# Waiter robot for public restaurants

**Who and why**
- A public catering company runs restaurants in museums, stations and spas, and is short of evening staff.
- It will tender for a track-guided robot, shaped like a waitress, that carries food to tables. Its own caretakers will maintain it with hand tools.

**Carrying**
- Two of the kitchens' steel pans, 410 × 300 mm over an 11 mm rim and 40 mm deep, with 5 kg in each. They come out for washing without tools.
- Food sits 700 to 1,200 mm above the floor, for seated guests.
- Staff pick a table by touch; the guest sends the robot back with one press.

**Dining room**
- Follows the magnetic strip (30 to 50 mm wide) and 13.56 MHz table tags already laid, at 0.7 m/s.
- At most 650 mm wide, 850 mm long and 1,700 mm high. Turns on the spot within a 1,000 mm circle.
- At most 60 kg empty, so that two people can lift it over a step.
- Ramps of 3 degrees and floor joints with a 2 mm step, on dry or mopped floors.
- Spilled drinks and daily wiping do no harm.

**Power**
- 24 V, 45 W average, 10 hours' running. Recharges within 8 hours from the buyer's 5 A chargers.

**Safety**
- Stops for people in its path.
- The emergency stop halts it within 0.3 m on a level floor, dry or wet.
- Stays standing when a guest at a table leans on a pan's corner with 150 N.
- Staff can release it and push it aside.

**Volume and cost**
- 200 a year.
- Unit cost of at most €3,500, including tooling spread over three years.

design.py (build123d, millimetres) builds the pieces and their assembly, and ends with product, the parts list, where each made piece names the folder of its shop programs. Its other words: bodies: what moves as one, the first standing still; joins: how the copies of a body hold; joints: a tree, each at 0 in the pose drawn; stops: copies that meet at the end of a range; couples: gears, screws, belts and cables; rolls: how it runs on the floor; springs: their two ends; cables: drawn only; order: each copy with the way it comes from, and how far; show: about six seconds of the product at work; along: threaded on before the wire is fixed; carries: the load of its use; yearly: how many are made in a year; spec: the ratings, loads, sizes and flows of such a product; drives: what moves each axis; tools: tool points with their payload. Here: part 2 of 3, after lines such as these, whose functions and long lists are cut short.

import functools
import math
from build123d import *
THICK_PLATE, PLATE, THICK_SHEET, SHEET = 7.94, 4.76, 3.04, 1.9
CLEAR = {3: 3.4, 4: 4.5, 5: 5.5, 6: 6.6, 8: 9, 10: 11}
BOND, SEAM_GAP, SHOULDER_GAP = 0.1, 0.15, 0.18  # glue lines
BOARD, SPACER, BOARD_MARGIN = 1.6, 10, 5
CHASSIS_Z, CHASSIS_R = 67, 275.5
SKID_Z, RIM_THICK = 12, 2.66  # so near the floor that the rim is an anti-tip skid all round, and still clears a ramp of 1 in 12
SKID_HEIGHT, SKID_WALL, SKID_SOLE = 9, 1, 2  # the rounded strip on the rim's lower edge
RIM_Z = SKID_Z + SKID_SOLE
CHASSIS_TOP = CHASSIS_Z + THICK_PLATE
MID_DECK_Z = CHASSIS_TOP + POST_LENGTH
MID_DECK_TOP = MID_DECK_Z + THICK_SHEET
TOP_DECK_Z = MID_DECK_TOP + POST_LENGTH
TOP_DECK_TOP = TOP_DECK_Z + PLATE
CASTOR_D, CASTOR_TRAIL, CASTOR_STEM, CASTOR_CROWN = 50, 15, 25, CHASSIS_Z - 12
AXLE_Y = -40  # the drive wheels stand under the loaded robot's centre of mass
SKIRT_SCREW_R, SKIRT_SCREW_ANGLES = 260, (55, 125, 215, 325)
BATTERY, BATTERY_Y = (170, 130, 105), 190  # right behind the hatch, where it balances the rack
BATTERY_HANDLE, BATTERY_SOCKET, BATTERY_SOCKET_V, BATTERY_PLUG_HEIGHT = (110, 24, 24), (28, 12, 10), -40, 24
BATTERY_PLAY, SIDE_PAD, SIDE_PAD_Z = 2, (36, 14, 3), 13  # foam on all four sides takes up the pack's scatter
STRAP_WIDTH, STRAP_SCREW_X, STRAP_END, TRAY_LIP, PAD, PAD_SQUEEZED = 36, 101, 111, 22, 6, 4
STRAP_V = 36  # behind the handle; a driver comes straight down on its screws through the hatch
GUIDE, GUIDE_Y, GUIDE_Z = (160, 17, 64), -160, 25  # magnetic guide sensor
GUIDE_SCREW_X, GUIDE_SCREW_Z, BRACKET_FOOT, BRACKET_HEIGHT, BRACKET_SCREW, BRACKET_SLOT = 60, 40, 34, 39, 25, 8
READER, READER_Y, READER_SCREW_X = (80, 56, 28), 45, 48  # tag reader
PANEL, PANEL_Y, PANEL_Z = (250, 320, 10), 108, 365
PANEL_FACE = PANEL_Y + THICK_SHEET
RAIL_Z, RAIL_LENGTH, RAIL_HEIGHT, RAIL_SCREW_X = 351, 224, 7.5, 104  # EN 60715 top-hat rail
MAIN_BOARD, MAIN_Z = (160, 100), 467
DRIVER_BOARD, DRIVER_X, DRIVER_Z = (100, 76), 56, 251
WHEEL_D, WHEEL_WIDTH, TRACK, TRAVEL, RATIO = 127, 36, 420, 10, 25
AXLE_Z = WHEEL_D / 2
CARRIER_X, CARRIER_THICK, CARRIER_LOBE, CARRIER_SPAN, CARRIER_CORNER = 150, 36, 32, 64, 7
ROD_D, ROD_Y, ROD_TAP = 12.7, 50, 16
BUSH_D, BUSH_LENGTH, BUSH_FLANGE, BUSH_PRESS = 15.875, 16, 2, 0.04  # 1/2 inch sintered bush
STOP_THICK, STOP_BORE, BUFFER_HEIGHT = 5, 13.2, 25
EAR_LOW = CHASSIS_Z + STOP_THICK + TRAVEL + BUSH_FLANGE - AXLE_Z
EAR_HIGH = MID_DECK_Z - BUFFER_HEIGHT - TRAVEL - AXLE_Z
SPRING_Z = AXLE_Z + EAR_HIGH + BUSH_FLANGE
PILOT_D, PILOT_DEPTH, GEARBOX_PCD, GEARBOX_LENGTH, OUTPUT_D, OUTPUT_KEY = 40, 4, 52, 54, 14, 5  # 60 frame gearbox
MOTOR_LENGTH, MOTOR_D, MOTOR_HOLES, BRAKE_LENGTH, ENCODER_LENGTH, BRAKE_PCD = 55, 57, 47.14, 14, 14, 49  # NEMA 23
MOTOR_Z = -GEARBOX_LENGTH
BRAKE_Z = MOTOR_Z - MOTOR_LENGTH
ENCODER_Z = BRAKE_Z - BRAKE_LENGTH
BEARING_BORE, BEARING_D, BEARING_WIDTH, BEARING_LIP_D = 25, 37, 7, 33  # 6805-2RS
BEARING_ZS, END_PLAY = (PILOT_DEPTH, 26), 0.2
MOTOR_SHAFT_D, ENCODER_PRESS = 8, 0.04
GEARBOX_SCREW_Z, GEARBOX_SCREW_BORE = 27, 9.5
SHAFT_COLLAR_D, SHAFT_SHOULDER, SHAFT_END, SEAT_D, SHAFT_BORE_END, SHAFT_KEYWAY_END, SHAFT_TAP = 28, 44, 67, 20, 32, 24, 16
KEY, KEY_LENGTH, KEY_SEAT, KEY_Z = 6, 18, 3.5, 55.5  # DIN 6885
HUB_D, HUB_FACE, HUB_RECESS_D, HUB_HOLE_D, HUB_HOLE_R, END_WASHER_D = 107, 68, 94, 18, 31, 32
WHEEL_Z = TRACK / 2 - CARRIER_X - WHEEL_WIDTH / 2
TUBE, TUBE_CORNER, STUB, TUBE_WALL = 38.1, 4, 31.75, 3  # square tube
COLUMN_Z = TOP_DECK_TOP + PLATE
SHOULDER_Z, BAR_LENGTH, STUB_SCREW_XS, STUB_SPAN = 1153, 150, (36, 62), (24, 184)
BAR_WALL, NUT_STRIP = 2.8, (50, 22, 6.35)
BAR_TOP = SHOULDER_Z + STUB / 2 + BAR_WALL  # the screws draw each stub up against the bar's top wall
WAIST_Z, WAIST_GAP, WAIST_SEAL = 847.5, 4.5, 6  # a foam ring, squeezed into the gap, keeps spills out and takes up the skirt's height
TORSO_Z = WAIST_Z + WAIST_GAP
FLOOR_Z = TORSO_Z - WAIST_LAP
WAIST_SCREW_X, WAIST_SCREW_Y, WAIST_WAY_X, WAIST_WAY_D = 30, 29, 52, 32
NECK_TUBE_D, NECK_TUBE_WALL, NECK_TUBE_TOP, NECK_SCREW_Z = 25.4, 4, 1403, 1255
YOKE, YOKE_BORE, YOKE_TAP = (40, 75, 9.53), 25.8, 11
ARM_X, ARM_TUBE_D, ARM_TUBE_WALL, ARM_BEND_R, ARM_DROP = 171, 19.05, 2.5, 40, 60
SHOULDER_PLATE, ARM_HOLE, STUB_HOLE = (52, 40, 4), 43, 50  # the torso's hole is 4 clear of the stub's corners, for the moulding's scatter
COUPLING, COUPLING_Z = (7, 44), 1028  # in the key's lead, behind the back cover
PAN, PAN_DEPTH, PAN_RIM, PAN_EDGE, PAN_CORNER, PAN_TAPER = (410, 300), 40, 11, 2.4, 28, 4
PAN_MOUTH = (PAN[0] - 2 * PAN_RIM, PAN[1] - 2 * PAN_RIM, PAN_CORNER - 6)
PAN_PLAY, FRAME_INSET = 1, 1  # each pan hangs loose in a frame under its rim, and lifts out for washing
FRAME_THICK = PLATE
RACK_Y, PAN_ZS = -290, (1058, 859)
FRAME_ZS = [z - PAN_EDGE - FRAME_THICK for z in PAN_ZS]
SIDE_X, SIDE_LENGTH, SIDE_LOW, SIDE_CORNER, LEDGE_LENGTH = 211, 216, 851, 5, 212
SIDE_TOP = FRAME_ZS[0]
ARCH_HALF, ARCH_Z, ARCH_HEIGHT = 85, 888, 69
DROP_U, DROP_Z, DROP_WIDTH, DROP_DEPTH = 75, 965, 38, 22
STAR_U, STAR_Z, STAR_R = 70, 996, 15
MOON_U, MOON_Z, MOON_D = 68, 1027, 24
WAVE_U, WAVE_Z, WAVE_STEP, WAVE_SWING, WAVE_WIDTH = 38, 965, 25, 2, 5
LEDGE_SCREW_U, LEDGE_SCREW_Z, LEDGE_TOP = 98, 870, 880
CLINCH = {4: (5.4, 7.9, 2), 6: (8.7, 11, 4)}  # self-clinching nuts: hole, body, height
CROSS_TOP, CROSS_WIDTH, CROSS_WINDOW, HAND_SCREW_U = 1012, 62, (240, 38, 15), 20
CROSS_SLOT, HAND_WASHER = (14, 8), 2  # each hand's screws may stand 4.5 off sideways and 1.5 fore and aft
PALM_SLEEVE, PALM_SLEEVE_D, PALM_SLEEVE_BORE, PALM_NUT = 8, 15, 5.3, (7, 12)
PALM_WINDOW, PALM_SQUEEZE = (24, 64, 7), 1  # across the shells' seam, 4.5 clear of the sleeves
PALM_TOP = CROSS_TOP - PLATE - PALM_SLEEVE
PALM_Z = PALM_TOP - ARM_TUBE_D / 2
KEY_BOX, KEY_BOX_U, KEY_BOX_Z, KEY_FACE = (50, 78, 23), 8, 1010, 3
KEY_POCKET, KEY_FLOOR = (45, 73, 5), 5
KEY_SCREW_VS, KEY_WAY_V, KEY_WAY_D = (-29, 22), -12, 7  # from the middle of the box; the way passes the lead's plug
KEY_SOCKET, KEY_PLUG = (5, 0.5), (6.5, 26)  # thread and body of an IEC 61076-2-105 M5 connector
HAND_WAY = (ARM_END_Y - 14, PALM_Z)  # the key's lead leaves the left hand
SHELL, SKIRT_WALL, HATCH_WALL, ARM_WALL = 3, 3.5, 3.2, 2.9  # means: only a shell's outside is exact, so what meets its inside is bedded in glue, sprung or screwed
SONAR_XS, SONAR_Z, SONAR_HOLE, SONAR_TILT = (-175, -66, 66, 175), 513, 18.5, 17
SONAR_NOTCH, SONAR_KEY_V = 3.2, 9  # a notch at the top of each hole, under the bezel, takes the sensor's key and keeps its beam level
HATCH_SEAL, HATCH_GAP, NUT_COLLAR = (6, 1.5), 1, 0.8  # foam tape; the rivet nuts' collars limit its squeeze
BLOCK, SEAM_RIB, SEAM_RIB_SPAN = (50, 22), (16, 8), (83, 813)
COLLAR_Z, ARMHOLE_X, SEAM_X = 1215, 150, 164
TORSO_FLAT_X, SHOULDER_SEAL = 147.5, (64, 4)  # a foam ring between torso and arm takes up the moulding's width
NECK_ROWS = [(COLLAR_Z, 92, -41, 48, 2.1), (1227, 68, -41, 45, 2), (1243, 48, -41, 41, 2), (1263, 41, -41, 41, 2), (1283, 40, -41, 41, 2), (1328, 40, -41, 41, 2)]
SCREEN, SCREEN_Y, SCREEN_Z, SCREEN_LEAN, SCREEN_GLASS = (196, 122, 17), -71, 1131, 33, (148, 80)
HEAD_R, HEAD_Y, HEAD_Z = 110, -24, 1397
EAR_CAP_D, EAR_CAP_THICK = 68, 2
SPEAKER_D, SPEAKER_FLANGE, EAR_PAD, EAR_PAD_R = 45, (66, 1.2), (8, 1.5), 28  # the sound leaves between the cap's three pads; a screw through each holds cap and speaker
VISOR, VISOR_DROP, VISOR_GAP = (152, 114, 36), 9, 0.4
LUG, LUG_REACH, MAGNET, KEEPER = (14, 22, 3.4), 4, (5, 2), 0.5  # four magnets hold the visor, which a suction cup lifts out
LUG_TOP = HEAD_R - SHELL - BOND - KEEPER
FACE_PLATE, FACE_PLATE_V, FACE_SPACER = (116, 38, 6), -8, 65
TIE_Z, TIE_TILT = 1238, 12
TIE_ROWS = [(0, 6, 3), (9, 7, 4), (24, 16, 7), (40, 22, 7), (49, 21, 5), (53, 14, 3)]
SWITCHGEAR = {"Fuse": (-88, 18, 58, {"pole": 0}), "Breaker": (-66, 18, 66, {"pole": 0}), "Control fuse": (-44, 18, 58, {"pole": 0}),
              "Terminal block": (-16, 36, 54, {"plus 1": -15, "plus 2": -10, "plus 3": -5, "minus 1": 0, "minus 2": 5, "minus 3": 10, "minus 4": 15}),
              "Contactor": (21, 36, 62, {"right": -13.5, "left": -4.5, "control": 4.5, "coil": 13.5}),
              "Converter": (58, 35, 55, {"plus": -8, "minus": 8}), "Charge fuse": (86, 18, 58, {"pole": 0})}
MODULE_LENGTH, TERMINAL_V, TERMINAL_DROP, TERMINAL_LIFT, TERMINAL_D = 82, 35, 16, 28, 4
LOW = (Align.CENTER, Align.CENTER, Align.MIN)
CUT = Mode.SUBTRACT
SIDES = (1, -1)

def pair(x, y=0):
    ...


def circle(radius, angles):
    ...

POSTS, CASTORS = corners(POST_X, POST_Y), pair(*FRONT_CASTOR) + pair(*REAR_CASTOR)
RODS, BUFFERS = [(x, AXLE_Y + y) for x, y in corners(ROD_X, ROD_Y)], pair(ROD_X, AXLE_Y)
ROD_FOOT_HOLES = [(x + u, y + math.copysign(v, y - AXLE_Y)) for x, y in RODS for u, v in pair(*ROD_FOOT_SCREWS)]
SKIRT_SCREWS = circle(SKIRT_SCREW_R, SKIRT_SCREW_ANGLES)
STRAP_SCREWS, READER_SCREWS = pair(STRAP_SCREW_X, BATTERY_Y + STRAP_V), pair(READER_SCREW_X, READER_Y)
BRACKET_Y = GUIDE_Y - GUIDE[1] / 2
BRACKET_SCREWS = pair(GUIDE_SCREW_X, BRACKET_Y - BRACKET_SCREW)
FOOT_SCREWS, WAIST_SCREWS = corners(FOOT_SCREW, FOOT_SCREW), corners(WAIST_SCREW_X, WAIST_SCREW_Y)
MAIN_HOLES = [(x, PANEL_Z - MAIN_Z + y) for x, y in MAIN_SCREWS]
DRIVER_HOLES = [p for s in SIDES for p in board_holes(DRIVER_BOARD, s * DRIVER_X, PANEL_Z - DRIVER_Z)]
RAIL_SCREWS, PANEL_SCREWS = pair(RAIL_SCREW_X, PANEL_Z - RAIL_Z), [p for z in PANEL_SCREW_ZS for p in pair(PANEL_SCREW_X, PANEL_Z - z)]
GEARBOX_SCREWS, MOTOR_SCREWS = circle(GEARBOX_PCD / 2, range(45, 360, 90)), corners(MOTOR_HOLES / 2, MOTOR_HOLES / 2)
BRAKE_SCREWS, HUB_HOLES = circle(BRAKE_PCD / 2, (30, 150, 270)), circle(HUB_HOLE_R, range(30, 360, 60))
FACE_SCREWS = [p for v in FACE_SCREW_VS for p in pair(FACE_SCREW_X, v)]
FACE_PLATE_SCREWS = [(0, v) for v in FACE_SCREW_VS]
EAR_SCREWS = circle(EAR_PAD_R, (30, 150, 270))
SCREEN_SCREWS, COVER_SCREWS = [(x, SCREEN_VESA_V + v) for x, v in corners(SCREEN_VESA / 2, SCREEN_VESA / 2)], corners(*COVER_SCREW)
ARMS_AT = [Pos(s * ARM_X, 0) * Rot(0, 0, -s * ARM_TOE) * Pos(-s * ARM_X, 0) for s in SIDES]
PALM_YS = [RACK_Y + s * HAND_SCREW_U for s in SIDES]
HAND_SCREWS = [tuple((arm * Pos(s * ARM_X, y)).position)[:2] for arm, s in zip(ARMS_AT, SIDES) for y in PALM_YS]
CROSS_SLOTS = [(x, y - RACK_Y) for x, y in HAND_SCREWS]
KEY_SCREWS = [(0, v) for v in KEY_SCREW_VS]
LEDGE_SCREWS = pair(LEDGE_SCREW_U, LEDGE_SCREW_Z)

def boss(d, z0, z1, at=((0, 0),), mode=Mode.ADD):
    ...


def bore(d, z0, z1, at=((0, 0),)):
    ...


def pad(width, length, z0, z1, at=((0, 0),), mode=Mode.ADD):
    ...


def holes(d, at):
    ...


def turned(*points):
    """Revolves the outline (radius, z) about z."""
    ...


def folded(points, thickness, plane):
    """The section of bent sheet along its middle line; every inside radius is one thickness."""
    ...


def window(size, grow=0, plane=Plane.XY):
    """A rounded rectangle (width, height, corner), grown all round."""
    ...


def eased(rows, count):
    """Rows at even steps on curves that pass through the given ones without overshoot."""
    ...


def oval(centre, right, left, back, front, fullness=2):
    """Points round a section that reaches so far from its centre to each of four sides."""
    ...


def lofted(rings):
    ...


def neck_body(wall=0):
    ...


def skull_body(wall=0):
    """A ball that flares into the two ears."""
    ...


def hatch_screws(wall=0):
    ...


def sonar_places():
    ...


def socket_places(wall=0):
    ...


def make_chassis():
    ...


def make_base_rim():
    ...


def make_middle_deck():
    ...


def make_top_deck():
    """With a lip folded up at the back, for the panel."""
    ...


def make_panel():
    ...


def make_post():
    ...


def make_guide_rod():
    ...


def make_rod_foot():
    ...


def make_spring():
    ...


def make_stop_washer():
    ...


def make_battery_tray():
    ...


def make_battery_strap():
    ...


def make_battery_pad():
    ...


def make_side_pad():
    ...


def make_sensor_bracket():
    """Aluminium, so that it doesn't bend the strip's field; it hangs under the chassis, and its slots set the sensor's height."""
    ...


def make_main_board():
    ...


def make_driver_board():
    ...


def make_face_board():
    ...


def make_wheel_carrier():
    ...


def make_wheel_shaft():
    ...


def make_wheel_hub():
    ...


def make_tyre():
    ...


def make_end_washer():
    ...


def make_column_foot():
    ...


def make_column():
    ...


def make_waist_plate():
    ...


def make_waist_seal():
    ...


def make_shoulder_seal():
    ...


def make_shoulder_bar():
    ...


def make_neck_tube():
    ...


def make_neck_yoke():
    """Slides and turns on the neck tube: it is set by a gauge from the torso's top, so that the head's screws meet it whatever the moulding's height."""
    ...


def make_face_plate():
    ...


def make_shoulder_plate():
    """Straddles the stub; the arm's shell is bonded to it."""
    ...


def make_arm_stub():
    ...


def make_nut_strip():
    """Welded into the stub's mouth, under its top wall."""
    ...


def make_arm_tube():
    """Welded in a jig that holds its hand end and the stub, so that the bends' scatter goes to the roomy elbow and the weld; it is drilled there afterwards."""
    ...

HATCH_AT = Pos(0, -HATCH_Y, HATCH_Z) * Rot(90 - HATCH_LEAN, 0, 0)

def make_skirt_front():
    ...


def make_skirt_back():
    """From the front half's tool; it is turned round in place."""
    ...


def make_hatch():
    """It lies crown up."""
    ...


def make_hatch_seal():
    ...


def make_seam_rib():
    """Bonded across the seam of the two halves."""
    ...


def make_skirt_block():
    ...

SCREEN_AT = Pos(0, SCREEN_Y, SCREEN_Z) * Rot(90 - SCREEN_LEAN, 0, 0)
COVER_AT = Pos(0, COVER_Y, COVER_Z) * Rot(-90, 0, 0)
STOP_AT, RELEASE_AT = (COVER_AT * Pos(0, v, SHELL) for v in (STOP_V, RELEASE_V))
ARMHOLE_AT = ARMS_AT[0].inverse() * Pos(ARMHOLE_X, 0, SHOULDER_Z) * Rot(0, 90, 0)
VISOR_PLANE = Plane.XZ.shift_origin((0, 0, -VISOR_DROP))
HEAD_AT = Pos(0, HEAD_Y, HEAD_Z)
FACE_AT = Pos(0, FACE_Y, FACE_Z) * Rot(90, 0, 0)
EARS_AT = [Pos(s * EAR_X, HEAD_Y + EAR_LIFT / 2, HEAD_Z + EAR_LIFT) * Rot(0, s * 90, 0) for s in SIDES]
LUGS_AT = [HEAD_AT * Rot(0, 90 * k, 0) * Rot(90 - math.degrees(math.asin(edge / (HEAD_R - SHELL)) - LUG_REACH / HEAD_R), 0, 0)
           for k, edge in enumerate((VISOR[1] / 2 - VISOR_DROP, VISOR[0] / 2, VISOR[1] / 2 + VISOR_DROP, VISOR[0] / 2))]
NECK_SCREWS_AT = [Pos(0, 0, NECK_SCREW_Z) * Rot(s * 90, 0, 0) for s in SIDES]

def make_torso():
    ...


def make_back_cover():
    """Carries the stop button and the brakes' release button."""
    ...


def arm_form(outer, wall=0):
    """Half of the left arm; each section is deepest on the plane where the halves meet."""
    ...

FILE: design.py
def arm_half(side, outer):
    """The seam between the halves is filled and painted over"""
    with BuildPart() as half:
        add(arm_form(outer))
        add(arm_form(outer, ARM_WALL), mode=CUT)
        extrude(window(PALM_WINDOW, 0, Plane((ARM_X, RACK_Y, PALM_Z))), CROSS_TOP - PALM_Z, mode=CUT)
        if not outer:
            with Locations(ARMHOLE_AT):
                bore(ARM_HOLE, -SHELL, 2 * SHELL)
        if outer and side > 0:
            with Locations(Plane.YZ):
                bore(KEY_WAY_D, ARM_X, SIDE_X, [HAND_WAY])
        if side < 0:
            mirror(about=Plane.YZ, mode=Mode.REPLACE)
    return half.part


def make_left_arm_outer():
    return arm_half(1, True)


def make_left_arm_inner():
    return arm_half(1, False)


def make_right_arm_outer():
    return arm_half(-1, True)


def make_right_arm_inner():
    return arm_half(-1, False)


def make_visor():
    with BuildPart() as visor:
        Sphere(HEAD_R, rotation=(0, 0, 90))
        Sphere(HEAD_R - SHELL, rotation=(0, 0, 90), mode=CUT)
        extrude(window(VISOR, 0, VISOR_PLANE), 2 * HEAD_R, mode=Mode.INTERSECT)
    return visor.part


def make_visor_lug():
    """Bonded behind the edge of the head's opening; z runs out from the head's centre through its magnet."""
    width, length, thick = LUG
    with BuildPart() as lug:
        pad(width, length, LUG_TOP - thick, LUG_TOP, [(0, length / 2 - LUG_REACH)])
        Sphere(HEAD_R - SHELL - BOND, rotation=(90, 0, 0), mode=Mode.INTERSECT)
        bore(MAGNET[0] + 3 * BOND, LUG_TOP - MAGNET[1], LUG_TOP)
    return lug.part


def head_form(wall=0):
    with BuildPart() as form:
        add(skull_body(wall))
        add(neck_body(wall))
    return form.part


def make_head():
    """In one piece with its neck and collar; with the face plate out, it lifts off to bare the shoulder screws"""
    with BuildPart() as head:
        add(head_form())
        add(head_form(SHELL), mode=CUT)
        extrude(HEAD_AT * window(VISOR, VISOR_GAP, VISOR_PLANE), 2 * HEAD_R, mode=CUT)
        with Locations(*NECK_SCREWS_AT):
            bore(CLEAR[5], 0, 60)  # a size up, for the moulding's scatter
        with Locations(*EARS_AT):
            bore(SPEAKER_D, -2 * SHELL, 1)
            bore(6, -2 * SHELL, 1, EAR_SCREWS)
    return head.part


def make_ear_cap():
    with BuildPart() as cap:
        with BuildSketch():
            Circle(EAR_CAP_D / 2)
            holes(CLEAR[4], EAR_SCREWS)
        extrude(amount=EAR_CAP_THICK)
    return cap.part


# ================================================================ rack; a side plate lies with u along x, height along y and its inside up
def side_cutouts(keyed):
    with BuildSketch() as arch:
        with BuildLine():
            ThreePointArc((-ARCH_HALF - 2, ARCH_Z), (0, ARCH_Z + ARCH_HEIGHT), (ARCH_HALF + 2, ARCH_Z))
            Line((ARCH_HALF + 2, ARCH_Z), (-ARCH_HALF - 2, ARCH_Z))
        make_face()
        fillet(arch.vertices(), 3)
    with BuildSketch() as drop:
        with BuildLine():
            Polyline((-DROP_WIDTH / 2 - 6, 0), (0, -1.6 * DROP_DEPTH), (DROP_WIDTH / 2 + 6, 0), close=True)
        make_face()
        fillet(drop.vertices().sort_by(Axis.Y)[0], 17)
        fillet(drop.vertices().group_by(Axis.Y)[-1], 4)
    with BuildSketch() as star:
        Polygon(*[circle(STAR_R * (0.45 if k % 2 else 1.1), [90 + 36 * k])[0] for k in range(10)], align=None)
        fillet(star.vertices(), 1)
    with BuildSketch() as wave:
        with BuildLine() as middle:
            for k in range(3):
                ThreePointArc((0, k * WAVE_STEP), (WAVE_SWING * (-1) ** k, (k + 0.5) * WAVE_STEP), (0, (k + 1) * WAVE_STEP))
        add(Face(middle.wire().offset_2d(WAVE_WIDTH / 2)), mode=Mode.REPLACE)
    with BuildSketch() as cutouts:
        for shape, u, z in ((drop, DROP_U, DROP_Z), (star, STAR_U, STAR_Z), (wave, WAVE_U, WAVE_Z)):
            with Locations((u, z)):
                add(shape.sketch)
        with Locations((MOON_U, MOON_Z)):
            Circle(MOON_D / 2)
        mirror(about=Plane.YZ)
        add(arch.sketch)
        with Locations(*LEDGE_SCREWS):
            Circle(CLEAR[4] / 2)
        if keyed:
            with Locations((-KEY_BOX_U, KEY_BOX_Z + KEY_WAY_V)):
                Circle(KEY_WAY_D / 2)
            with Locations(*[(-KEY_BOX_U, KEY_BOX_Z + v) for v in KEY_SCREW_VS]):
                Circle(CLEAR[3] / 2)
    return cutouts.sketch


def side_plate(keyed):
    with BuildPart() as plate:
        with BuildSketch() as outline:
            with Locations((0, (SIDE_LOW + SIDE_TOP) / 2)):
                Rectangle(SIDE_LENGTH, SIDE_TOP - SIDE_LOW)
            fillet(outline.vertices().group_by(Axis.Y)[0], SIDE_CORNER)
        extrude(amount=SHEET)
        extrude(side_cutouts(keyed), SHEET, dir=(0, 0, 1), mode=CUT)
    return plate.part


def make_left_side_plate():
    return side_plate(True)


def make_right_side_plate():
    return side_plate(False)


def pan_frame_plan(reach, length):
    """A hoop under the pan's rim, with an ear on each side."""
    rim, mouth = window((*PAN, PAN_CORNER), -FRAME_INSET), window(PAN_MOUTH, PAN_PLAY)
    with BuildSketch() as plan:
        add(rim)
        Rectangle(2 * reach, length)
        add(mouth, mode=CUT)
    return plan.sketch


def make_upper_pan_frame():
    """Welded on the side plates' top edges."""
    with BuildPart() as frame:
        extrude(pan_frame_plan(SIDE_X + SHEET, SIDE_LENGTH), FRAME_THICK)
    return frame.part


def make_lower_pan_frame():
    """Welded between its two ledges, from below."""
    with BuildPart() as frame:
        extrude(pan_frame_plan(SIDE_X - SHEET, LEDGE_LENGTH), FRAME_THICK)
    return frame.part


def make_ledge():
    """Lies as a side plate does, and is screwed to its inside."""
    with BuildPart() as ledge:
        with BuildSketch() as outline:
            with Locations((0, (FRAME_ZS[1] + LEDGE_TOP) / 2)):
                Rectangle(LEDGE_LENGTH, LEDGE_TOP - FRAME_ZS[1])
            fillet(outline.vertices().group_by(Axis.Y)[-1], 2)
            holes(CLINCH[4][0], LEDGE_SCREWS)
        extrude(amount=SHEET)
    return ledge.part


def make_cross_bar():
    """Welded between the side plates; it lies on both hands, and its slots take the screws wherever the hands have come to stand."""
    with BuildPart() as bar:
        with BuildSketch():
            Rectangle(2 * SIDE_X, CROSS_WIDTH)
            RectangleRounded(*CROSS_WINDOW, mode=CUT)
            with Locations(*CROSS_SLOTS):
                SlotOverall(*CROSS_SLOT, mode=CUT)
        extrude(amount=PLATE)
    return bar.part


def make_palm_pad():
    """Fills the palm's window round the two sleeves: it keeps spills out, and the shell from knocking on the tube."""
    with BuildPart() as foam:
        extrude(window(PALM_WINDOW, PALM_SQUEEZE), PALM_SLEEVE)
        bore(PALM_SLEEVE_D, 0, PALM_SLEEVE, [(0, y - RACK_Y) for y in PALM_YS])
    return foam.part


def make_key_box():
    width, height, depth = KEY_BOX
    with BuildPart() as box:
        extrude(window((width, height, 2)), depth)
        extrude(window(KEY_POCKET, 0, Plane.XY.offset(KEY_FLOOR)), depth, mode=CUT)
        bore(3, 0, KEY_FLOOR, KEY_SCREWS)
        bore(KEY_SOCKET[0], 0, KEY_FLOOR, [(0, KEY_WAY_V)])
    return box.part


def make_key_face():
    with BuildPart() as face:
        extrude(window((*KEY_BOX[:2], 2)), KEY_FACE)
    return face.part


# ================================================================ bought parts
@functools.cache
def cap_screw(d, length):
    head, key = {3: (5.5, 2.5), 4: (7, 3), 5: (8.5, 4), 6: (10, 5), 8: (13, 6)}[d]
    with BuildPart() as screw:
        turned((0, -length), (0.4 * d, -length), (d / 2, 0.1 * d - length), (d / 2, 0), (head / 2, 0), (head / 2, 0.9 * d), (head / 2 - 0.1 * d, d), (0, d))
        with BuildSketch(Plane.XY.offset(d)):
            RegularPolygon(key / 2, 6, major_radius=False)
        extrude(amount=-0.55 * d, mode=CUT)
    return screw.part


@functools.cache
def button_screw(d, length):
    head, key = {3: (5.7, 2), 4: (7.6, 2.5), 5: (9.5, 3), 6: (10.5, 4)}[d]
    with BuildPart() as screw:
        turned((0, -length), (0.4 * d, -length), (d / 2, 0.1 * d - length), (d / 2, 0), (head / 2, 0), (head / 2, 0.08 * d), (0.45 * head, 0.22 * d),
               (0.22 * head, 0.55 * d), (0, 0.55 * d))
        with BuildSketch(Plane.XY.offset(0.55 * d)):
            RegularPolygon(key / 2, 6, major_radius=False)
        extrude(amount=-0.35 * d, mode=CUT)
    return screw.part


def flange_screw(length):
    """ISO 7380-2, M6."""
    with BuildPart() as screw:
        add(Pos(0, 0, 0.6) * button_screw(6, length + 0.6))
        boss(13.6, 0, 1.2)
    return screw.part


def set_screw(d, length):
    with BuildPart() as screw:
        turned((0, -length), (0.38 * d, -length), (d / 2, 0.12 * d - length), (d / 2, 0), (0, 0))
        with BuildSketch():
            RegularPolygon(d / 4, 6, major_radius=False)
        extrude(amount=-0.6 * d, mode=CUT)
    return screw.part


def clinch_nut(d):
    shank, body, height = CLINCH[d]
    with BuildPart() as part:
        turned((d / 2, -0.9), (shank / 2, -0.9), (shank / 2, 0), (body / 2, 0), (body / 2, height), (d / 2, height))
    return part.part


def disc(d, z0, z1):
    with BuildPart() as part:
        boss(d, z0, z1)
    return part.part


def nut(d, flats, height, collar=0):
    with BuildPart() as part:
        with BuildSketch():
            RegularPolygon(flats / 2, 6, major_radius=False)
        extrude(amount=height)
        if collar:
            boss(0.92 * flats, height, height + collar)
        bore(d, 0, height + collar)
    return part.part


def ring(outside, inside, z0, z1):
    with BuildPart() as part:
        boss(outside, z0, z1)
        bore(inside, z0, z1)
    return part.part


def hex_spacer(d, flats, length, stud):
    with BuildPart() as spacer:
        with BuildSketch():
            RegularPolygon(flats / 2, 6, major_radius=False)
        extrude(amount=length)
        boss(d, -stud, 0)
        bore(d, length - 7, length)
    return spacer.part


def make_skid_strip():
    middle = CHASSIS_R + RIM_THICK / 2
    with BuildPart() as strip:
        with BuildSketch(Plane.XZ) as section:
            with Locations((middle, SKID_HEIGHT / 2)):
                Rectangle(RIM_THICK + 2 * SKID_WALL, SKID_HEIGHT)
            fillet(section.vertices().group_by(Axis.Y)[0], SKID_SOLE)
            with Locations((middle, SKID_SOLE + SKID_HEIGHT / 2)):
                Rectangle(RIM_THICK + 2 * BOND, SKID_HEIGHT, mode=CUT)
        revolve(axis=Axis.Z)
    return strip.part


def make_castor_stem():
    rivet, race, flats, top = CASTOR_CROWN - 0.1, CASTOR_CROWN + 4, CASTOR_CROWN + 7, CHASSIS_Z + CASTOR_STEM
    with BuildPart() as stem:
        turned((0, rivet - 2), (7, rivet - 2), (7, rivet), (4, rivet), (4, race), (17, race), (17, flats), (5, flats), (5, top), (0, top))
        with BuildSketch(Plane.XY.offset(flats)):
            RegularPolygon(9.5, 6, major_radius=False)
        extrude(amount=CHASSIS_Z - flats)
    return stem.part


def make_castor_fork():
    axle, top = CASTOR_D / 2, CASTOR_CROWN + 1
    with BuildPart() as fork:
        with BuildSketch(Plane.YZ):
            Polygon((CASTOR_TRAIL - 6, axle - 6), (CASTOR_TRAIL + 7, axle - 6), (CASTOR_TRAIL + 7, axle + 5), (13, top), (-13, top), align=None)
        extrude(amount=12, both=True)
        pad(20, 80, 0, top, mode=CUT)
        boss(37, CASTOR_CROWN, CASTOR_CROWN + 4)
        bore(8.1, CASTOR_CROWN, CASTOR_CROWN + 4)
        with Locations(Plane.YZ):
            boss(6, -13, 13, [(CASTOR_TRAIL, axle)])
    return fork.part


def make_castor_wheel():
    r = CASTOR_D / 2
    with BuildPart() as wheel:
        turned((3.05, -9.8), (7, -9.8), (7, -8), (r - 2, -8), (r, -6), (r, 6), (r - 2, 8), (7, 8), (7, 9.8), (3.05, 9.8))
    return wheel.part


def make_bush():
    with BuildPart() as bush:
        r, seat = ROD_D / 2 + 0.025, (BUSH_D + BUSH_PRESS) / 2
        turned((r, BUSH_FLANGE), (11, BUSH_FLANGE), (11, 0), (seat, 0), (seat, 0.5 - BUSH_LENGTH), (seat - 0.5, -BUSH_LENGTH), (r, -BUSH_LENGTH))
    return bush.part


def make_buffer():
    with BuildPart() as buffer:
        turned((0, -BUFFER_HEIGHT), (11, -BUFFER_HEIGHT), (12.5, 3 - BUFFER_HEIGHT), (12.5, 0), (3, 0), (3, -11), (0, -11))
    return buffer.part


def make_wheel_key():
    with BuildPart() as key:
        with BuildSketch(Plane.YZ.offset(SEAT_D / 2 - KEY_SEAT)):
            with Locations((0, KEY_Z)):
                SlotOverall(KEY_LENGTH, KEY, rotation=90)
        extrude(amount=KEY)
    return key.part


def make_gearbox_case():
    with BuildPart() as case:
        boss(60, MOTOR_Z + 10, 0)
        extrude(window((MOTOR_D, MOTOR_D, 4), 0, Plane.XY.offset(MOTOR_Z)), 10)
        boss(PILOT_D - 0.02, 0, PILOT_DEPTH)
        bore(BEARING_LIP_D, 2, PILOT_DEPTH)
        bore(17.1, -12, 2)
        bore(44, MOTOR_Z + 10, -12)
        bore(38.1, MOTOR_Z, MOTOR_Z + 2)
        bore(20.1, MOTOR_Z, MOTOR_Z + 10)
        bore(5, -10, 0, GEARBOX_SCREWS)
        bore(4, MOTOR_Z, MOTOR_Z + 10, MOTOR_SCREWS)
    return case.part


def make_gearbox_output():
    with BuildPart() as output:
        turned((0, -26), (21.5, -26), (21.5, -12.1), (8.5, -12.1), (8.5, 3), (OUTPUT_D / 2 - 0.01, 3), (OUTPUT_D / 2 - 0.01, 27.5), (OUTPUT_D / 2 - 0.5, 28), (0, 28))
        pad(OUTPUT_KEY, OUTPUT_KEY - 0.02, 6, SHAFT_KEYWAY_END - 1, [(OUTPUT_D / 2 - 0.5, 0)])
    return output.part


def motor_shaft(z0, z1, mode=Mode.ADD, tight=0):
    """With a flat."""
    with BuildSketch(Plane.XY.offset(z0)) as section:
        Circle((MOTOR_SHAFT_D - tight) / 2)
        with Locations((4.5, 0)):
            Rectangle(2, 8, mode=CUT)
    extrude(section.sketch, z1 - z0, mode=mode)


def make_gearbox_sun():
    with BuildPart() as sun:
        turned((0, MOTOR_Z + 3), (10, MOTOR_Z + 3), (10, MOTOR_Z + 10.1), (12, MOTOR_Z + 10.1), (12, MOTOR_Z + 21), (5, MOTOR_Z + 21), (5, -26.5), (0, -26.5))
        motor_shaft(MOTOR_Z, MOTOR_Z + 19, CUT)
    return sun.part


def make_motor_stator():
    with BuildPart() as stator:
        boss(MOTOR_D, BRAKE_Z, MOTOR_Z)
        extrude(window((MOTOR_D, MOTOR_D, 4), 0, Plane.XY.offset(MOTOR_Z - 5)), 5)
        boss(38.05, MOTOR_Z, MOTOR_Z + 1.6)
        bore(29, BRAKE_Z + 9, MOTOR_Z - 8)
        bore(8.05, BRAKE_Z, MOTOR_Z + 2)
        bore(CLEAR[4], MOTOR_Z - 5, MOTOR_Z, MOTOR_SCREWS)
        bore(3, BRAKE_Z, BRAKE_Z + 7, BRAKE_SCREWS)
        pad(18, 8, BRAKE_Z + 5, BRAKE_Z + 27, [(0, MOTOR_D / 2)])  # lead outlet
    return stator.part


def make_motor_rotor():
    with BuildPart() as rotor:
        boss(28, BRAKE_Z + 9.1, MOTOR_Z - 8.1)
        boss(MOTOR_SHAFT_D, BRAKE_Z, MOTOR_Z + 2)
        motor_shaft(ENCODER_Z - 10, MOTOR_Z + 18)
    return rotor.part


def make_brake_body():
    with BuildPart() as body:
        boss(56, ENCODER_Z, BRAKE_Z)
        bore(42, BRAKE_Z - 5.1, BRAKE_Z - 1.9)
        bore(14.1, ENCODER_Z, BRAKE_Z)
        bore(CLEAR[3], ENCODER_Z, BRAKE_Z, BRAKE_SCREWS)
    return body.part


def make_brake_disc():
    with BuildPart() as lining:
        boss(41, BRAKE_Z - 5, BRAKE_Z - 2)
        boss(14, BRAKE_Z - 11, BRAKE_Z - 1)
        motor_shaft(ENCODER_Z, BRAKE_Z, CUT)
    return lining.part


def make_encoder_body():
    with BuildPart() as body:
        boss(56, ENCODER_Z - 2, ENCODER_Z)
        boss(40, ENCODER_Z - ENCODER_LENGTH, ENCODER_Z)
        bore(30, ENCODER_Z - 11, ENCODER_Z - 3)
        bore(12.1, ENCODER_Z - 3, ENCODER_Z)
        bore(CLEAR[3], ENCODER_Z - 2, ENCODER_Z, BRAKE_SCREWS)
        pad(14, 8, ENCODER_Z - 12, ENCODER_Z - 4, [(0, 21)])  # socket
    return body.part


def make_encoder_disc():
    with BuildPart() as code_wheel:
        boss(12, ENCODER_Z - 9, ENCODER_Z - 1)
        boss(26, ENCODER_Z - 9, ENCODER_Z - 8)
        motor_shaft(ENCODER_Z - 10, ENCODER_Z, CUT, ENCODER_PRESS)  # plastic push-on hub
    return code_wheel.part


def make_battery():
    """With a webbing handle over its middle and a socket in front of it."""
    top, (span, width, rise), (long, wide, deep) = BATTERY[2], BATTERY_HANDLE, BATTERY_SOCKET
    handle = folded([(-span / 2, top - 2), (12 - span / 2, top + rise), (span / 2 - 12, top + rise), (span / 2, top - 2)], 2, Plane.XZ)
    with BuildPart() as pack:
        Box(*BATTERY, align=LOW)
        fillet(pack.edges(), 4)
        extrude(handle, width / 2, both=True)
        pad(long + 6, wide + 6, top, top + deep, [(0, BATTERY_SOCKET_V)])
        pad(long, wide, top, top + deep, [(0, BATTERY_SOCKET_V)], CUT)
        pad(3, 3, top, top + deep, [(long / 2 - 1.5, BATTERY_SOCKET_V - wide / 2 + 1.5)])  # key
        pad(8, wide + 2, top, top + 5, [(0, BATTERY_SOCKET_V)], CUT)  # for the latches
    return pack.part


def make_battery_plug():
    long, wide, deep = BATTERY_SOCKET
    with BuildPart() as plug:
        pad(long - 0.2, wide - 0.2, 0, deep)
        pad(3.2, 3.2, 0, deep, [(long / 2 - 1.6, 1.6 - wide / 2)], CUT)
        pad(long + 6, wide + 6, deep, BATTERY_PLUG_HEIGHT)
        with BuildSketch(Plane.YZ):  # latches
            Polygon(*pair(wide / 2 + 0.5, 4.9), *pair(wide / 2 - 0.1, 1)[::-1], align=None)
        extrude(amount=3, both=True)
    return plug.part


def make_guide_sensor():
    with BuildPart() as sensor:
        extrude(window((*GUIDE[:2], 2)), GUIDE[2])
        with Locations(Plane.XZ.offset(GUIDE[1] / 2)):
            bore(4, -10, 0, pair(GUIDE_SCREW_X, GUIDE_SCREW_Z - GUIDE_Z))
    return sensor.part


def make_tag_reader():
    with BuildPart() as reader:
        extrude(window((*READER[:2], 5)), -READER[2])
        pad(2 * READER_SCREW_X + 14, 16, -3, 0)
        bore(CLEAR[4], -3, 0, pair(READER_SCREW_X))
    return reader.part


def make_din_rail():
    with BuildPart() as rail:
        pad(RAIL_LENGTH, 27, 0, RAIL_HEIGHT)
        pad(RAIL_LENGTH, 35, RAIL_HEIGHT - 1, RAIL_HEIGHT)
        pad(RAIL_LENGTH, 25, 1, RAIL_HEIGHT, mode=CUT)
        bore(CLEAR[4], 0, 1, pair(RAIL_SCREW_X))
    return rail.part

def switchgear(name):
    """A DIN 43880 module; z = 0 is the top of the rail, which its clip grips. The leads enter at its ends, and their screws face the hatch."""
    _, width, height, terminals = SWITCHGEAR[name]
    with BuildPart() as module:
        pad(width, MODULE_LENGTH, -4, height - TERMINAL_DROP)
        bore(TERMINAL_D, height - TERMINAL_DROP - 2, height, [(x, s * TERMINAL_V) for x in terminals.values() for s in SIDES])
        with Locations(*[Pos(0, 0, TERMINAL_LIFT) * Rot(s * 90, 0, 0) for s in SIDES]):
            bore(TERMINAL_D, TERMINAL_V, MODULE_LENGTH, [(x, 0) for x in terminals.values()])
        pad(width, 45, 0, height)
        pad(width, 35, -1, 0, mode=CUT)
        pad(width, 33.8, -4, 0, mode=CUT)
        if "pole" in terminals:
            pad(width - 6, 10, height, height + 8, [(0, 6)])
    return module.part


def make_sonar():
    """Its face is set down by the skirt's slope, so that the beam leaves level; the key on its barrel lets it in that way up only."""
    r, grip = SONAR_HOLE / 2, SKIRT_WALL + 0.6
    with BuildPart() as sonar:
        turned((0, 3), (10, 3), (11, 1.5), (11, 0), (r - 0.1, 0), (r - 0.1, -grip), (r + 0.5, -grip), (r - 0.1, -9), (r - 0.1, -22), (0, -22))
        boss(SONAR_NOTCH - 0.2, -SKIRT_WALL, 0, [(0, SONAR_KEY_V)])
        with Locations(Rot(SONAR_TILT, 0, 0)):
            bore(16, -0.5, 8)
            boss(14, -0.5, 0.8)
    return sonar.part


def make_rivet_nut():
    with BuildPart() as sleeve:
        turned((2, NUT_COLLAR), (4.5, NUT_COLLAR), (4.5, 0), (3, 0), (3, -10), (2, -10))
    return sleeve.part


def make_key_switch():
    with BuildPart() as switch:
        turned((0, 4), (10, 4), (12, 2), (12, 0), (9.5, 0), (9.5, -20), (8, -20), (8, -36), (0, -36))
        pad(2, 9, -6, 4, mode=CUT)
    return switch.part


def make_charging_socket():
    with BuildPart() as socket:
        turned((0, 3), (6.5, 3), (6.5, -8), (8, -8), (8, 5), (9.5, 5), (9.5, 2), (12, 2), (12, 0), (9.5, 0), (9.5, -16), (7, -16), (7, -22), (0, -22))
        bore(2.4, -8, 3, circle(4, (90, 210, 330)))  # recessed contacts
    return socket.part


def make_stop_button():
    with BuildPart() as button:
        turned((0, 30), (12, 29), (20, 25), (20, 19), (10, 17), (10, 10), (14.5, 10), (14.5, 0), (11, 0), (11, -16), (10, -16), (10, -36), (0, -36))
    return button.part


def make_release_button():
    with BuildPart() as button:
        turned((0, 2), (7, 2), (7, 3), (10, 3), (11, 2), (11, 0), (9.5, 0), (9.5, -14), (7, -14), (7, -24), (0, -24))
    return button.part


def make_screen():
    with BuildPart() as screen:
        extrude(window((*SCREEN[:2], 5)), SCREEN[2])
        chamfer(screen.edges().group_by(Axis.Z)[-1], 1.5)
        pad(14, 8, -8, 0)  # socket
        pad(*SCREEN_GLASS, SCREEN[2] - 2, SCREEN[2], mode=CUT)
        bore(4, 0, 8, SCREEN_SCREWS)
        pad(7, 3, SCREEN[2] - 1, SCREEN[2], [(SCREEN[0] / 2 - 12, v) for v in (6, 19, 32)], CUT)  # three pilot lamps
    return screen.part


def make_screen_glass():
    with BuildPart() as glass:
        pad(*SCREEN_GLASS, SCREEN[2] - 2, SCREEN[2] - 1)
    return glass.part


def make_speaker():
    r, flange, thick = (SPEAKER_D - 1) / 2, SPEAKER_FLANGE[0] / 2, SPEAKER_FLANGE[1]
    with BuildPart() as speaker:
        turned((0, -5), (6, -6), (r - 4, thick), (flange, thick), (flange, 0), (r, 0), (r, -3), (r - 3, -3), (12, -11), (12, -18), (0, -18))
        bore(CLEAR[4], 0, thick, EAR_SCREWS)
    return speaker.part


def make_touch_key():
    with BuildPart() as key:
        pad(30, 40, -6, 0)
    return key.part


def make_key_socket():
    r = KEY_SOCKET[0] / 2
    with BuildPart() as socket:
        turned((0, KEY_FLOOR), (r, KEY_FLOOR), (r, 0), (3.3, 0), (3.3, -2), (r, -2), (r, -6), (0, -6))
    return socket.part


def make_key_plug():
    r, length = KEY_PLUG[0] / 2, KEY_PLUG[1]
    with BuildPart() as plug:
        turned((0, -7), (KEY_SOCKET[0] / 2, -7), (KEY_SOCKET[0] / 2, -2), (r, -2), (r, 6 - length), (2, -length), (0, -length))
    return plug.part


def make_key_coupling():
    """Its clip lies on y = 0."""
    d, length = COUPLING
    with BuildPart() as coupling:
        boss(d, -length / 2, length / 2, [(0, d / 2 + 2)])
        pad(16, 1.5, -18, -4, [(0, 0.75)])
        pad(d + 2, d / 2 + 2, -15, -7, [(0, d / 4 + 2)])
    return coupling.part


def grommet(hole, grip):
    """Its collar lies on z = 0, and its lip springs out behind the plate."""
    r = hole / 2
    with BuildPart() as part:
        turned((r - 1.5, 1.5), (r + 2, 1.5), (r + 2, 0), (r, 0), (r, -grip), (r + 0.7, -grip), (r - 0.3, -grip - 2), (r - 1.5, -grip - 2))
    return part.part


def make_pan():
    length, width = PAN

    def bowl(wall):
        with BuildPart() as part:
            loft([window(PAN_MOUTH, -wall).face(), window(PAN_MOUTH, -wall - PAN_TAPER, Plane.XY.offset(wall - PAN_DEPTH)).face()])
            fillet(part.edges().group_by(Axis.Z)[0], 9 - wall)
        return part.part

    outside, inside = bowl(0), bowl(0.8)
    with BuildPart() as pan:
        extrude(window((length, width, PAN_CORNER)), -PAN_EDGE)
        fillet(pan.edges().filter_by(Plane.XY), 1)  # rolled rim
        add(outside)
        add(inside, mode=CUT)
    return pan.part


def make_bow_tie():
    front = NECK_ROWS[2][2] - 9
    rows = eased([(s * x, high, thick, 2.2) for s, part in ((-1, TIE_ROWS[:0:-1]), (1, TIE_ROWS)) for x, high, thick in part], 23)
    with BuildPart() as tie:
        add(neck_body(-1.4))
        with Locations(Pos(0, front, TIE_Z - 2) * Rot(TIE_TILT, 0, 0)):
            Box(200, 300, 12, mode=Mode.INTERSECT)
        add(lofted([oval((x, front, TIE_Z), (0, thick, 0), (0, -thick, 0), (0, 0, high), (0, 0, -high), n) for x, high, thick, n in rows]))
        for s in SIDES:  # folds
            with Locations(Pos(s * 26, front - 8, TIE_Z) * Rot(0, 90, 0) * Rot(s * 7, 0, 0)):
                Cylinder(3.5, 34, mode=CUT)
        extrude(window((17, 19, 6), 0, Plane.YZ.shift_origin((0, front + 1, TIE_Z))), 7, both=True)  # knot
        add(neck_body(-0.1), mode=CUT)
    return tie.part


# ================================================================ places
TURN = Rot(0, 0, 180)
FLIP = Rot(180, 0, 0)
DRIVES = [Pos(0, AXLE_Y) * turn * Location(Plane.YZ.shift_origin((0, 0, AXLE_Z)).offset(CARRIER_X)) for turn in (Rot(), TURN)]
SIDE_PLATES = [Location(Plane((s * (SIDE_X + SHEET), RACK_Y, 0), x_dir=(0, -s, 0), z_dir=(-s, 0, 0))) for s in SIDES]
KEY_BOX_AT = Location(Plane((SIDE_X + SHEET, RACK_Y + KEY_BOX_U, KEY_BOX_Z), x_dir=(0, 1, 0), z_dir=(1, 0, 0)))
KEY_SOCKET_AT = KEY_BOX_AT * Pos(0, KEY_WAY_V)
PANEL_AT = Pos(0, PANEL_FACE, PANEL_Z) * Rot(-90, 0, 0)
MAIN_AT = PANEL_AT * Pos(0, PANEL_Z - MAIN_Z, SPACER)
DRIVERS_AT = [PANEL_AT * Pos(s * DRIVER_X, PANEL_Z - DRIVER_Z, SPACER) for s in SIDES]
RAIL_AT = PANEL_AT * Pos(0, PANEL_Z - RAIL_Z)
MODULES_AT = {name: RAIL_AT * Pos(x, 0, RAIL_HEIGHT) for name, (x, *_) in SWITCHGEAR.items()}
COUPLING_AT = Pos(TUBE / 2, 0, COUPLING_Z) * Rot(0, 0, -90)
ROD_FEET_AT = [Pos(x, y, CHASSIS_Z - PLATE) * (Rot() if y > AXLE_Y else TURN) for x, y in RODS]
BATTERY_Z = CHASSIS_TOP + SHEET
BATTERY_PLUG_AT = Pos(0, BATTERY_Y + BATTERY_SOCKET_V, BATTERY_Z + BATTERY[2])
SIDE_PADS_AT = [Pos(0, BATTERY_Y + v, CHASSIS_TOP + SIDE_PAD_Z) * Rot(0, 0, angle) * Pos(0, size / 2 + BATTERY_PLAY) * Rot(90, 0, 0)
                for angle, size, v in ((0, BATTERY[1], 0), (180, BATTERY[1], 0), (90, BATTERY[0], STRAP_V), (270, BATTERY[0], STRAP_V))]


def down(points, z, frame=Pos()):
    """Places for screws that go in from above, their heads at z."""
    return [frame * Pos(x, y, z) for x, y in points]


def up(points, z, frame=Pos()):
    return [place * FLIP for place in down(points, z, frame)]


def copies(name, first, last=None):
    return [f"{name}-{k}" for k in range(first, (last or first) + 1)]


def share(name, count, k):
    """The k-th set of count copies."""
    return copies(name, count * (k - 1) + 1, count * k)


def spot(place, x=0, y=0, z=0):
    return [round(v, 2) for v in (place * Pos(x, y, z)).position]


def way(place, sign=1):
    return [round(sign * v, 4) for v in place.z_axis.direction]


if __name__ == "__main__":
    post, rod, spring, stop_washer, bush, buffer = make_post(), make_guide_rod(), make_spring(), make_stop_washer(), make_bush(), make_buffer()
    stem, fork, castor_wheel, spacer = make_castor_stem(), make_castor_fork(), make_castor_wheel(), hex_spacer(3, 5.5, SPACER, 6)
    carrier, shaft, hub, tyre, wheel_key, end_washer = make_wheel_carrier(), make_wheel_shaft(), make_wheel_hub(), make_tyre(), make_wheel_key(), make_end_washer()
    case, output, sun, stator, rotor = make_gearbox_case(), make_gearbox_output(), make_gearbox_sun(), make_motor_stator(), make_motor_rotor()
    brake, brake_disc, encoder, encoder_disc = make_brake_body(), make_brake_disc(), make_encoder_body(), make_encoder_disc()
    inner_ring, outer_ring = ring(28.8, BEARING_BORE, 0, BEARING_WIDTH), ring(BEARING_D, 29.2, 0, BEARING_WIDTH)
    driver, stub, arm_tube, rib, block = make_driver_board(), make_arm_stub(), make_arm_tube(), make_seam_rib(), make_skirt_block()
    sonar, rivet_nut, speaker, ear_cap, pan = make_sonar(), make_rivet_nut(), make_speaker(), make_ear_cap(), make_pan()
    castor_nut, deck_nut, panel_nut = nut(10, 16, 8.4, 3), nut(8, 13, 6.8, 2.4), nut(19, 22, 3)
    block_insert, sleeve, shoulder_plate = ring(7, 6, -12, 0), ring(PALM_SLEEVE_D, PALM_SLEEVE_BORE, 0, PALM_SLEEVE), make_shoulder_plate()
    rod_foot, foot_nut, nut_strip, palm_nut = make_rod_foot(), clinch_nut(6), make_nut_strip(), ring(PALM_NUT[0], 5, -PALM_NUT[1], 0)
    lug, magnet, keeper = make_visor_lug(), disc(MAGNET[0], 0, MAGNET[1]), disc(MAGNET[0], 0, KEEPER)
    ledge_nut, cover_nut, side_pad, shoulder_seal = clinch_nut(4), ring(6, 4, -10, 0), make_side_pad(), make_shoulder_seal()
    rod_screw, face_spacer, ear_pad = flange_screw(12), hex_spacer(3, 5.5, FACE_SPACER, 6), ring(EAR_PAD[0], CLEAR[4], 0, EAR_PAD[1])
    ledge, palm_pad, hand_washer = make_ledge(), make_palm_pad(), ring(PALM_SLEEVE_D, PALM_SLEEVE_BORE, 0, HAND_WASHER)

    assembly = Compound(children=[
        Pos(0, 0, CHASSIS_Z) * make_chassis(),  # Chassis-1
        Pos(0, 0, RIM_Z) * make_base_rim(),  # Base rim-1
        Pos(0, 0, SKID_Z) * make_skid_strip(),  # Skid strip-1
        *[place * stem for place in down(CASTORS, 0)],  # Castor stem
        *[place * fork for place in down(CASTORS, 0)],  # Castor fork
        *[place * Pos(0, CASTOR_TRAIL) * Rot(0, 90, 0) * castor_wheel for place in down(CASTORS, CASTOR_D / 2)],  # Castor wheel
        *[place * castor_nut for place in down(CASTORS, CHASSIS_TOP)],  # Castor nut
        Pos(0, BRACKET_Y, CHASSIS_Z) * Rot(0, 180, 0) * make_sensor_bracket(),  # Sensor bracket-1
        *[place * cap_screw(4, 8) for place in up(BRACKET_SCREWS, CHASSIS_Z - SHEET)],  # Bracket screw
        Pos(0, GUIDE_Y, GUIDE_Z) * make_guide_sensor(),  # Guide sensor-1
        *[Pos(x, BRACKET_Y - SHEET, z) * Rot(90, 0, 0) * cap_screw(4, 8) for x, z in pair(GUIDE_SCREW_X, GUIDE_SCREW_Z)],  # Sensor screw
        Pos(0, READER_Y, CHASSIS_Z) * make_tag_reader(),  # Tag reader-1
        *[place * cap_screw(4, 8) for place in up(READER_SCREWS, CHASSIS_Z - 3)],  # Reader screw
        Pos(0, BATTERY_Y, CHASSIS_TOP) * make_battery_tray(),  # Battery tray-1
        Pos(0, BATTERY_Y, BATTERY_Z) * make_battery(),  # Battery-1
        BATTERY_PLUG_AT * make_battery_plug(),  # Battery plug-1
        Pos(0, BATTERY_Y + STRAP_V, BATTERY_Z + BATTERY[2] + PAD_SQUEEZED - PAD) * make_battery_pad(),  # Battery pad-1
        Pos(0, BATTERY_Y + STRAP_V, BATTERY_Z) * make_battery_strap(),  # Battery strap-1
        *[place * side_pad for place in SIDE_PADS_AT],  # Side pad
        *[place * cap_screw(5, 10) for place in down(STRAP_SCREWS, BATTERY_Z + SHEET)],  # Strap screw

        *[drive * carrier for drive in DRIVES],  # Wheel carrier
        *[Pos(x, y, AXLE_Z + z) * turn * bush for x, y in RODS for z, turn in ((EAR_HIGH, Rot()), (EAR_LOW, FLIP))],  # Bush
        *[drive * shaft for drive in DRIVES],  # Wheel shaft
        *[drive * Pos(0, 0, z) * inner_ring for drive in DRIVES for z in BEARING_ZS],  # Bearing inner ring
        *[drive * Pos(0, 0, z) * outer_ring for drive in DRIVES for z in BEARING_ZS],  # Bearing outer ring
        *[drive * case for drive in DRIVES],  # Gearbox case
        *[drive * output for drive in DRIVES],  # Gearbox output
        *[drive * sun for drive in DRIVES],  # Gearbox sun
        *[place * cap_screw(5, 35) for drive in DRIVES for place in down(GEARBOX_SCREWS, GEARBOX_SCREW_Z, drive)],  # Gearbox screw
        *[drive * stator for drive in DRIVES],  # Motor stator
        *[drive * rotor for drive in DRIVES],  # Motor rotor
        *[place * cap_screw(4, 12) for drive in DRIVES for place in up(MOTOR_SCREWS, MOTOR_Z - 5, drive)],  # Motor screw
        *[drive * brake for drive in DRIVES],  # Brake body
        *[drive * brake_disc for drive in DRIVES],  # Brake disc
        *[drive * encoder for drive in DRIVES],  # Encoder body
        *[drive * encoder_disc for drive in DRIVES],  # Encoder disc
        *[place * cap_screw(3, 20) for drive in DRIVES for place in up(BRAKE_SCREWS, ENCODER_Z - 2, drive)],  # Brake screw
        *[drive * wheel_key for drive in DRIVES],  # Wheel key
        *[drive * hub for drive in DRIVES],  # Wheel hub
        *[drive * Pos(0, 0, WHEEL_Z + WHEEL_WIDTH / 2) * tyre for drive in DRIVES],  # Tyre
        *[drive * Pos(0, 0, HUB_FACE) * end_washer for drive in DRIVES],  # End washer
        *[drive * Pos(0, 0, HUB_FACE + THICK_SHEET) * cap_screw(6, 16) for drive in DRIVES],  # Wheel screw

        *[place * rod_foot for place in ROD_FEET_AT],  # Rod foot
        *[place * cap_screw(5, 10) for place in up(ROD_FOOT_HOLES, CHASSIS_Z - PLATE)],  # Rod foot screw
        *[place * stop_washer for place in down(RODS, CHASSIS_Z)],  # Stop washer
        *[place * rod for place in down(RODS, CHASSIS_Z)],  # Guide rod
        *[place * rod_screw for place in up(RODS, CHASSIS_Z - PLATE)],  # Rod end screw
        *[place * spring for place in down(RODS, SPRING_Z)],  # Spring
        *[place * post for z in (CHASSIS_TOP, MID_DECK_TOP) for place in down(POSTS, z)],  # Post
        *[place * cap_screw(8, 20) for place in up(POSTS, CHASSIS_Z)],  # Post screw
        Pos(0, 0, MID_DECK_Z) * make_middle_deck(),  # Middle deck-1
        *[place * buffer for place in down(BUFFERS, MID_DECK_Z)],  # Buffer
        *[place * cap_screw(6, 12) for place in down(BUFFERS, MID_DECK_TOP)],  # Buffer screw
        *[place * rod_screw for place in down(RODS, MID_DECK_TOP)],  # Rod head screw
        Pos(0, 0, TOP_DECK_Z) * make_top_deck(),  # Top deck-1
        *[place * deck_nut for place in down(POSTS, TOP_DECK_TOP)],  # Deck nut

        PANEL_AT * Pos(0, 0, -THICK_SHEET) * make_panel(),  # Panel-1
        *[place * cap_screw(5, 10) for place in down(PANEL_SCREWS, 0, PANEL_AT)],  # Panel screw
        *[place * spacer for place in down(DRIVER_HOLES + MAIN_HOLES, 0, PANEL_AT)],  # Spacer
        *[place * driver for place in DRIVERS_AT],  # Driver board
        MAIN_AT * make_main_board(),  # Main board-1
        *[place * cap_screw(3, 6) for place in down(DRIVER_HOLES + MAIN_HOLES, SPACER + BOARD, PANEL_AT)],  # Board screw
        RAIL_AT * make_din_rail(),  # DIN rail-1
        *[place * cap_screw(4, 6) for place in down(RAIL_SCREWS, 1, PANEL_AT)],  # Rail screw
        MODULES_AT["Fuse"] * switchgear("Fuse"),  # Fuse-1
        MODULES_AT["Breaker"] * switchgear("Breaker"),  # Breaker-1
        MODULES_AT["Control fuse"] * switchgear("Control fuse"),  # Control fuse-1
        MODULES_AT["Terminal block"] * switchgear("Terminal block"),  # Terminal block-1
        MODULES_AT["Contactor"] * switchgear("Contactor"),  # Contactor-1
        MODULES_AT["Converter"] * switchgear("Converter"),  # Converter-1
        MODULES_AT["Charge fuse"] * switchgear("Charge fuse"),  # Charge fuse-1

        Pos(0, 0, TOP_DECK_TOP) * make_column_foot(),  # Column foot-1
        Pos(0, 0, COLUMN_Z) * make_column(),  # Column-1
        Pos(0, 0, FLOOR_Z - PLATE) * make_waist_plate(),  # Waist plate-1
        Pos(WAIST_WAY_X, 0, FLOOR_Z) * grommet(WAIST_WAY_D, PLATE),  # Waist grommet-1
        Pos(0, 0, BAR_TOP - TUBE / 2) * make_shoulder_bar(),  # Shoulder bar-1
        Pos(0, 0, BAR_TOP) * make_neck_tube(),  # Neck tube-1
        COUPLING_AT * make_key_coupling(),  # Key coupling-1
        *[place * cap_screw(6, 16) for place in down(FOOT_SCREWS, COLUMN_Z)],  # Foot screw
        *[place * foot_nut for place in up(FOOT_SCREWS, TOP_DECK_Z)],  # Foot nut

        Pos() * make_skirt_front(),  # Skirt front-1
        TURN * make_skirt_back(),  # Skirt back-1
        *[turn * Pos(0, SEAM_RIB[1] / 2, 0) * Rot(90, 0, 0) * rib for turn in (Rot(), TURN)],  # Seam rib
        *[Rot(0, 0, angle) * block for angle in SKIRT_SCREW_ANGLES],  # Skirt block
        *[place * block_insert for place in up(SKIRT_SCREWS, CHASSIS_TOP)],  # Block insert
        *[place * cap_screw(6, 20) for place in up(SKIRT_SCREWS, CHASSIS_Z)],  # Skirt screw
        *[place * sonar for place in sonar_places()],  # Ultrasonic sensor
        TURN * socket_places()[0] * make_key_switch(),  # Key switch-1
        TURN * socket_places()[1] * make_charging_socket(),  # Charging socket-1
        *[TURN * place * FLIP * panel_nut for place in socket_places(SKIRT_WALL + 0.45)],  # Panel nut
        *[TURN * place * rivet_nut for place in hatch_screws()],  # Rivet nut
        TURN * make_hatch_seal(),  # Hatch seal-1
        TURN * HATCH_AT * make_hatch(),  # Hatch-1
        *[TURN * place * button_screw(4, 12) for place in hatch_screws(-HATCH_GAP - HATCH_WALL - 0.02)],  # Hatch screw

        Pos() * make_torso(),  # Torso-1
        Pos(0, 0, TORSO_Z - WAIST_SEAL) * make_waist_seal(),  # Waist seal-1
        *[Pos(s * TORSO_FLAT_X, 0, SHOULDER_Z) * Rot(0, s * 90, 0) * shoulder_seal for s in SIDES],  # Shoulder seal
        *[place * cap_screw(5, 10) for place in down(WAIST_SCREWS, FLOOR_Z + SHELL)],  # Waist screw
        SCREEN_AT * make_screen(),  # Screen-1
        SCREEN_AT * make_screen_glass(),  # Screen glass-1
        *[place * cap_screw(4, 10) for place in up(SCREEN_SCREWS, -SHELL, SCREEN_AT)],  # Screen screw
        *[place * cover_nut for place in down(COVER_SCREWS, 0, COVER_AT)],  # Cover nut
        COVER_AT * make_back_cover(),  # Back cover-1
        *[place * button_screw(4, 12) for place in down(COVER_SCREWS, SHELL, COVER_AT)],  # Cover screw
        RELEASE_AT * make_release_button(),  # Release button-1
        RELEASE_AT * Pos(0, 0, -SHELL) * FLIP * panel_nut,  # Release button nut-1
        STOP_AT * make_stop_button(),  # Stop button-1
        STOP_AT * Pos(0, 0, -SHELL) * FLIP * nut(22, 27, 6),  # Stop button nut-1
        *[Pos(0, 0, SHOULDER_Z) * turn * stub for turn in (Rot(), TURN)],  # Arm stub
        *[Pos(0, 0, SHOULDER_Z + STUB / 2 - TUBE_WALL - NUT_STRIP[2]) * turn * nut_strip for turn in (Rot(), TURN)],  # Nut strip
        *[arm * Pos(s * ARM_X, 0) * arm_tube for arm, s in zip(ARMS_AT, SIDES)],  # Arm tube
        *[place * palm_nut for place in down(HAND_SCREWS, PALM_TOP)],  # Palm nut
        *[turn * Location(Plane.YZ) * Pos(0, SHOULDER_Z, ARMHOLE_X + BOND + SHELL + SHOULDER_GAP) * shoulder_plate for turn in (Rot(), TURN)],  # Shoulder plate
        ARMS_AT[0] * make_left_arm_outer(),  # Left arm outer-1
        ARMS_AT[0] * make_left_arm_inner(),  # Left arm inner-1
        ARMS_AT[1] * make_right_arm_outer(),  # Right arm outer-1
        ARMS_AT[1] * make_right_arm_inner(),  # Right arm inner-1
        *[place * cap_screw(6, 12) for x in STUB_SCREW_XS for place in down(pair(x), BAR_TOP)],  # Shoulder screw

        Pos(0, 0, NECK_SCREW_Z - YOKE[2] / 2) * make_neck_yoke(),  # Neck yoke-1
        Pos(-NECK_TUBE_D / 2 - 8, 0, NECK_SCREW_Z) * Rot(0, -90, 0) * set_screw(5, 8),  # Yoke screw-1
        Pos() * make_head(),  # Head-1
        *[place * Pos(0, 0, -NECK_ROWS[3][2]) * button_screw(4, 12) for place in NECK_SCREWS_AT],  # Neck screw
        FACE_AT * Pos(0, 0, -FACE_SPACER - THICK_SHEET) * make_face_plate(),  # Face plate-1
        *[place * cap_screw(4, 8) for place in down(FACE_PLATE_SCREWS, -FACE_SPACER, FACE_AT)],  # Face plate screw
        *[place * face_spacer for place in down(FACE_SCREWS, -FACE_SPACER, FACE_AT)],  # Face spacer
        FACE_AT * make_face_board(),  # Face board-1
        *[place * cap_screw(3, 6) for place in down(FACE_SCREWS, BOARD, FACE_AT)],  # Face screw
        *[place * lug for place in LUGS_AT],  # Visor lug
        *[place * Pos(0, 0, LUG_TOP - MAGNET[1]) * magnet for place in LUGS_AT],  # Magnet
        *[place * Pos(0, 0, LUG_TOP) * keeper for place in LUGS_AT],  # Keeper
        HEAD_AT * make_visor(),  # Visor-1
        *[place * cover_nut for ear in EARS_AT for place in down(EAR_SCREWS, 0, ear)],  # Ear nut
        *[place * speaker for place in EARS_AT],  # Speaker
        *[place * ear_pad for ear in EARS_AT for place in down(EAR_SCREWS, SPEAKER_FLANGE[1], ear)],  # Ear pad
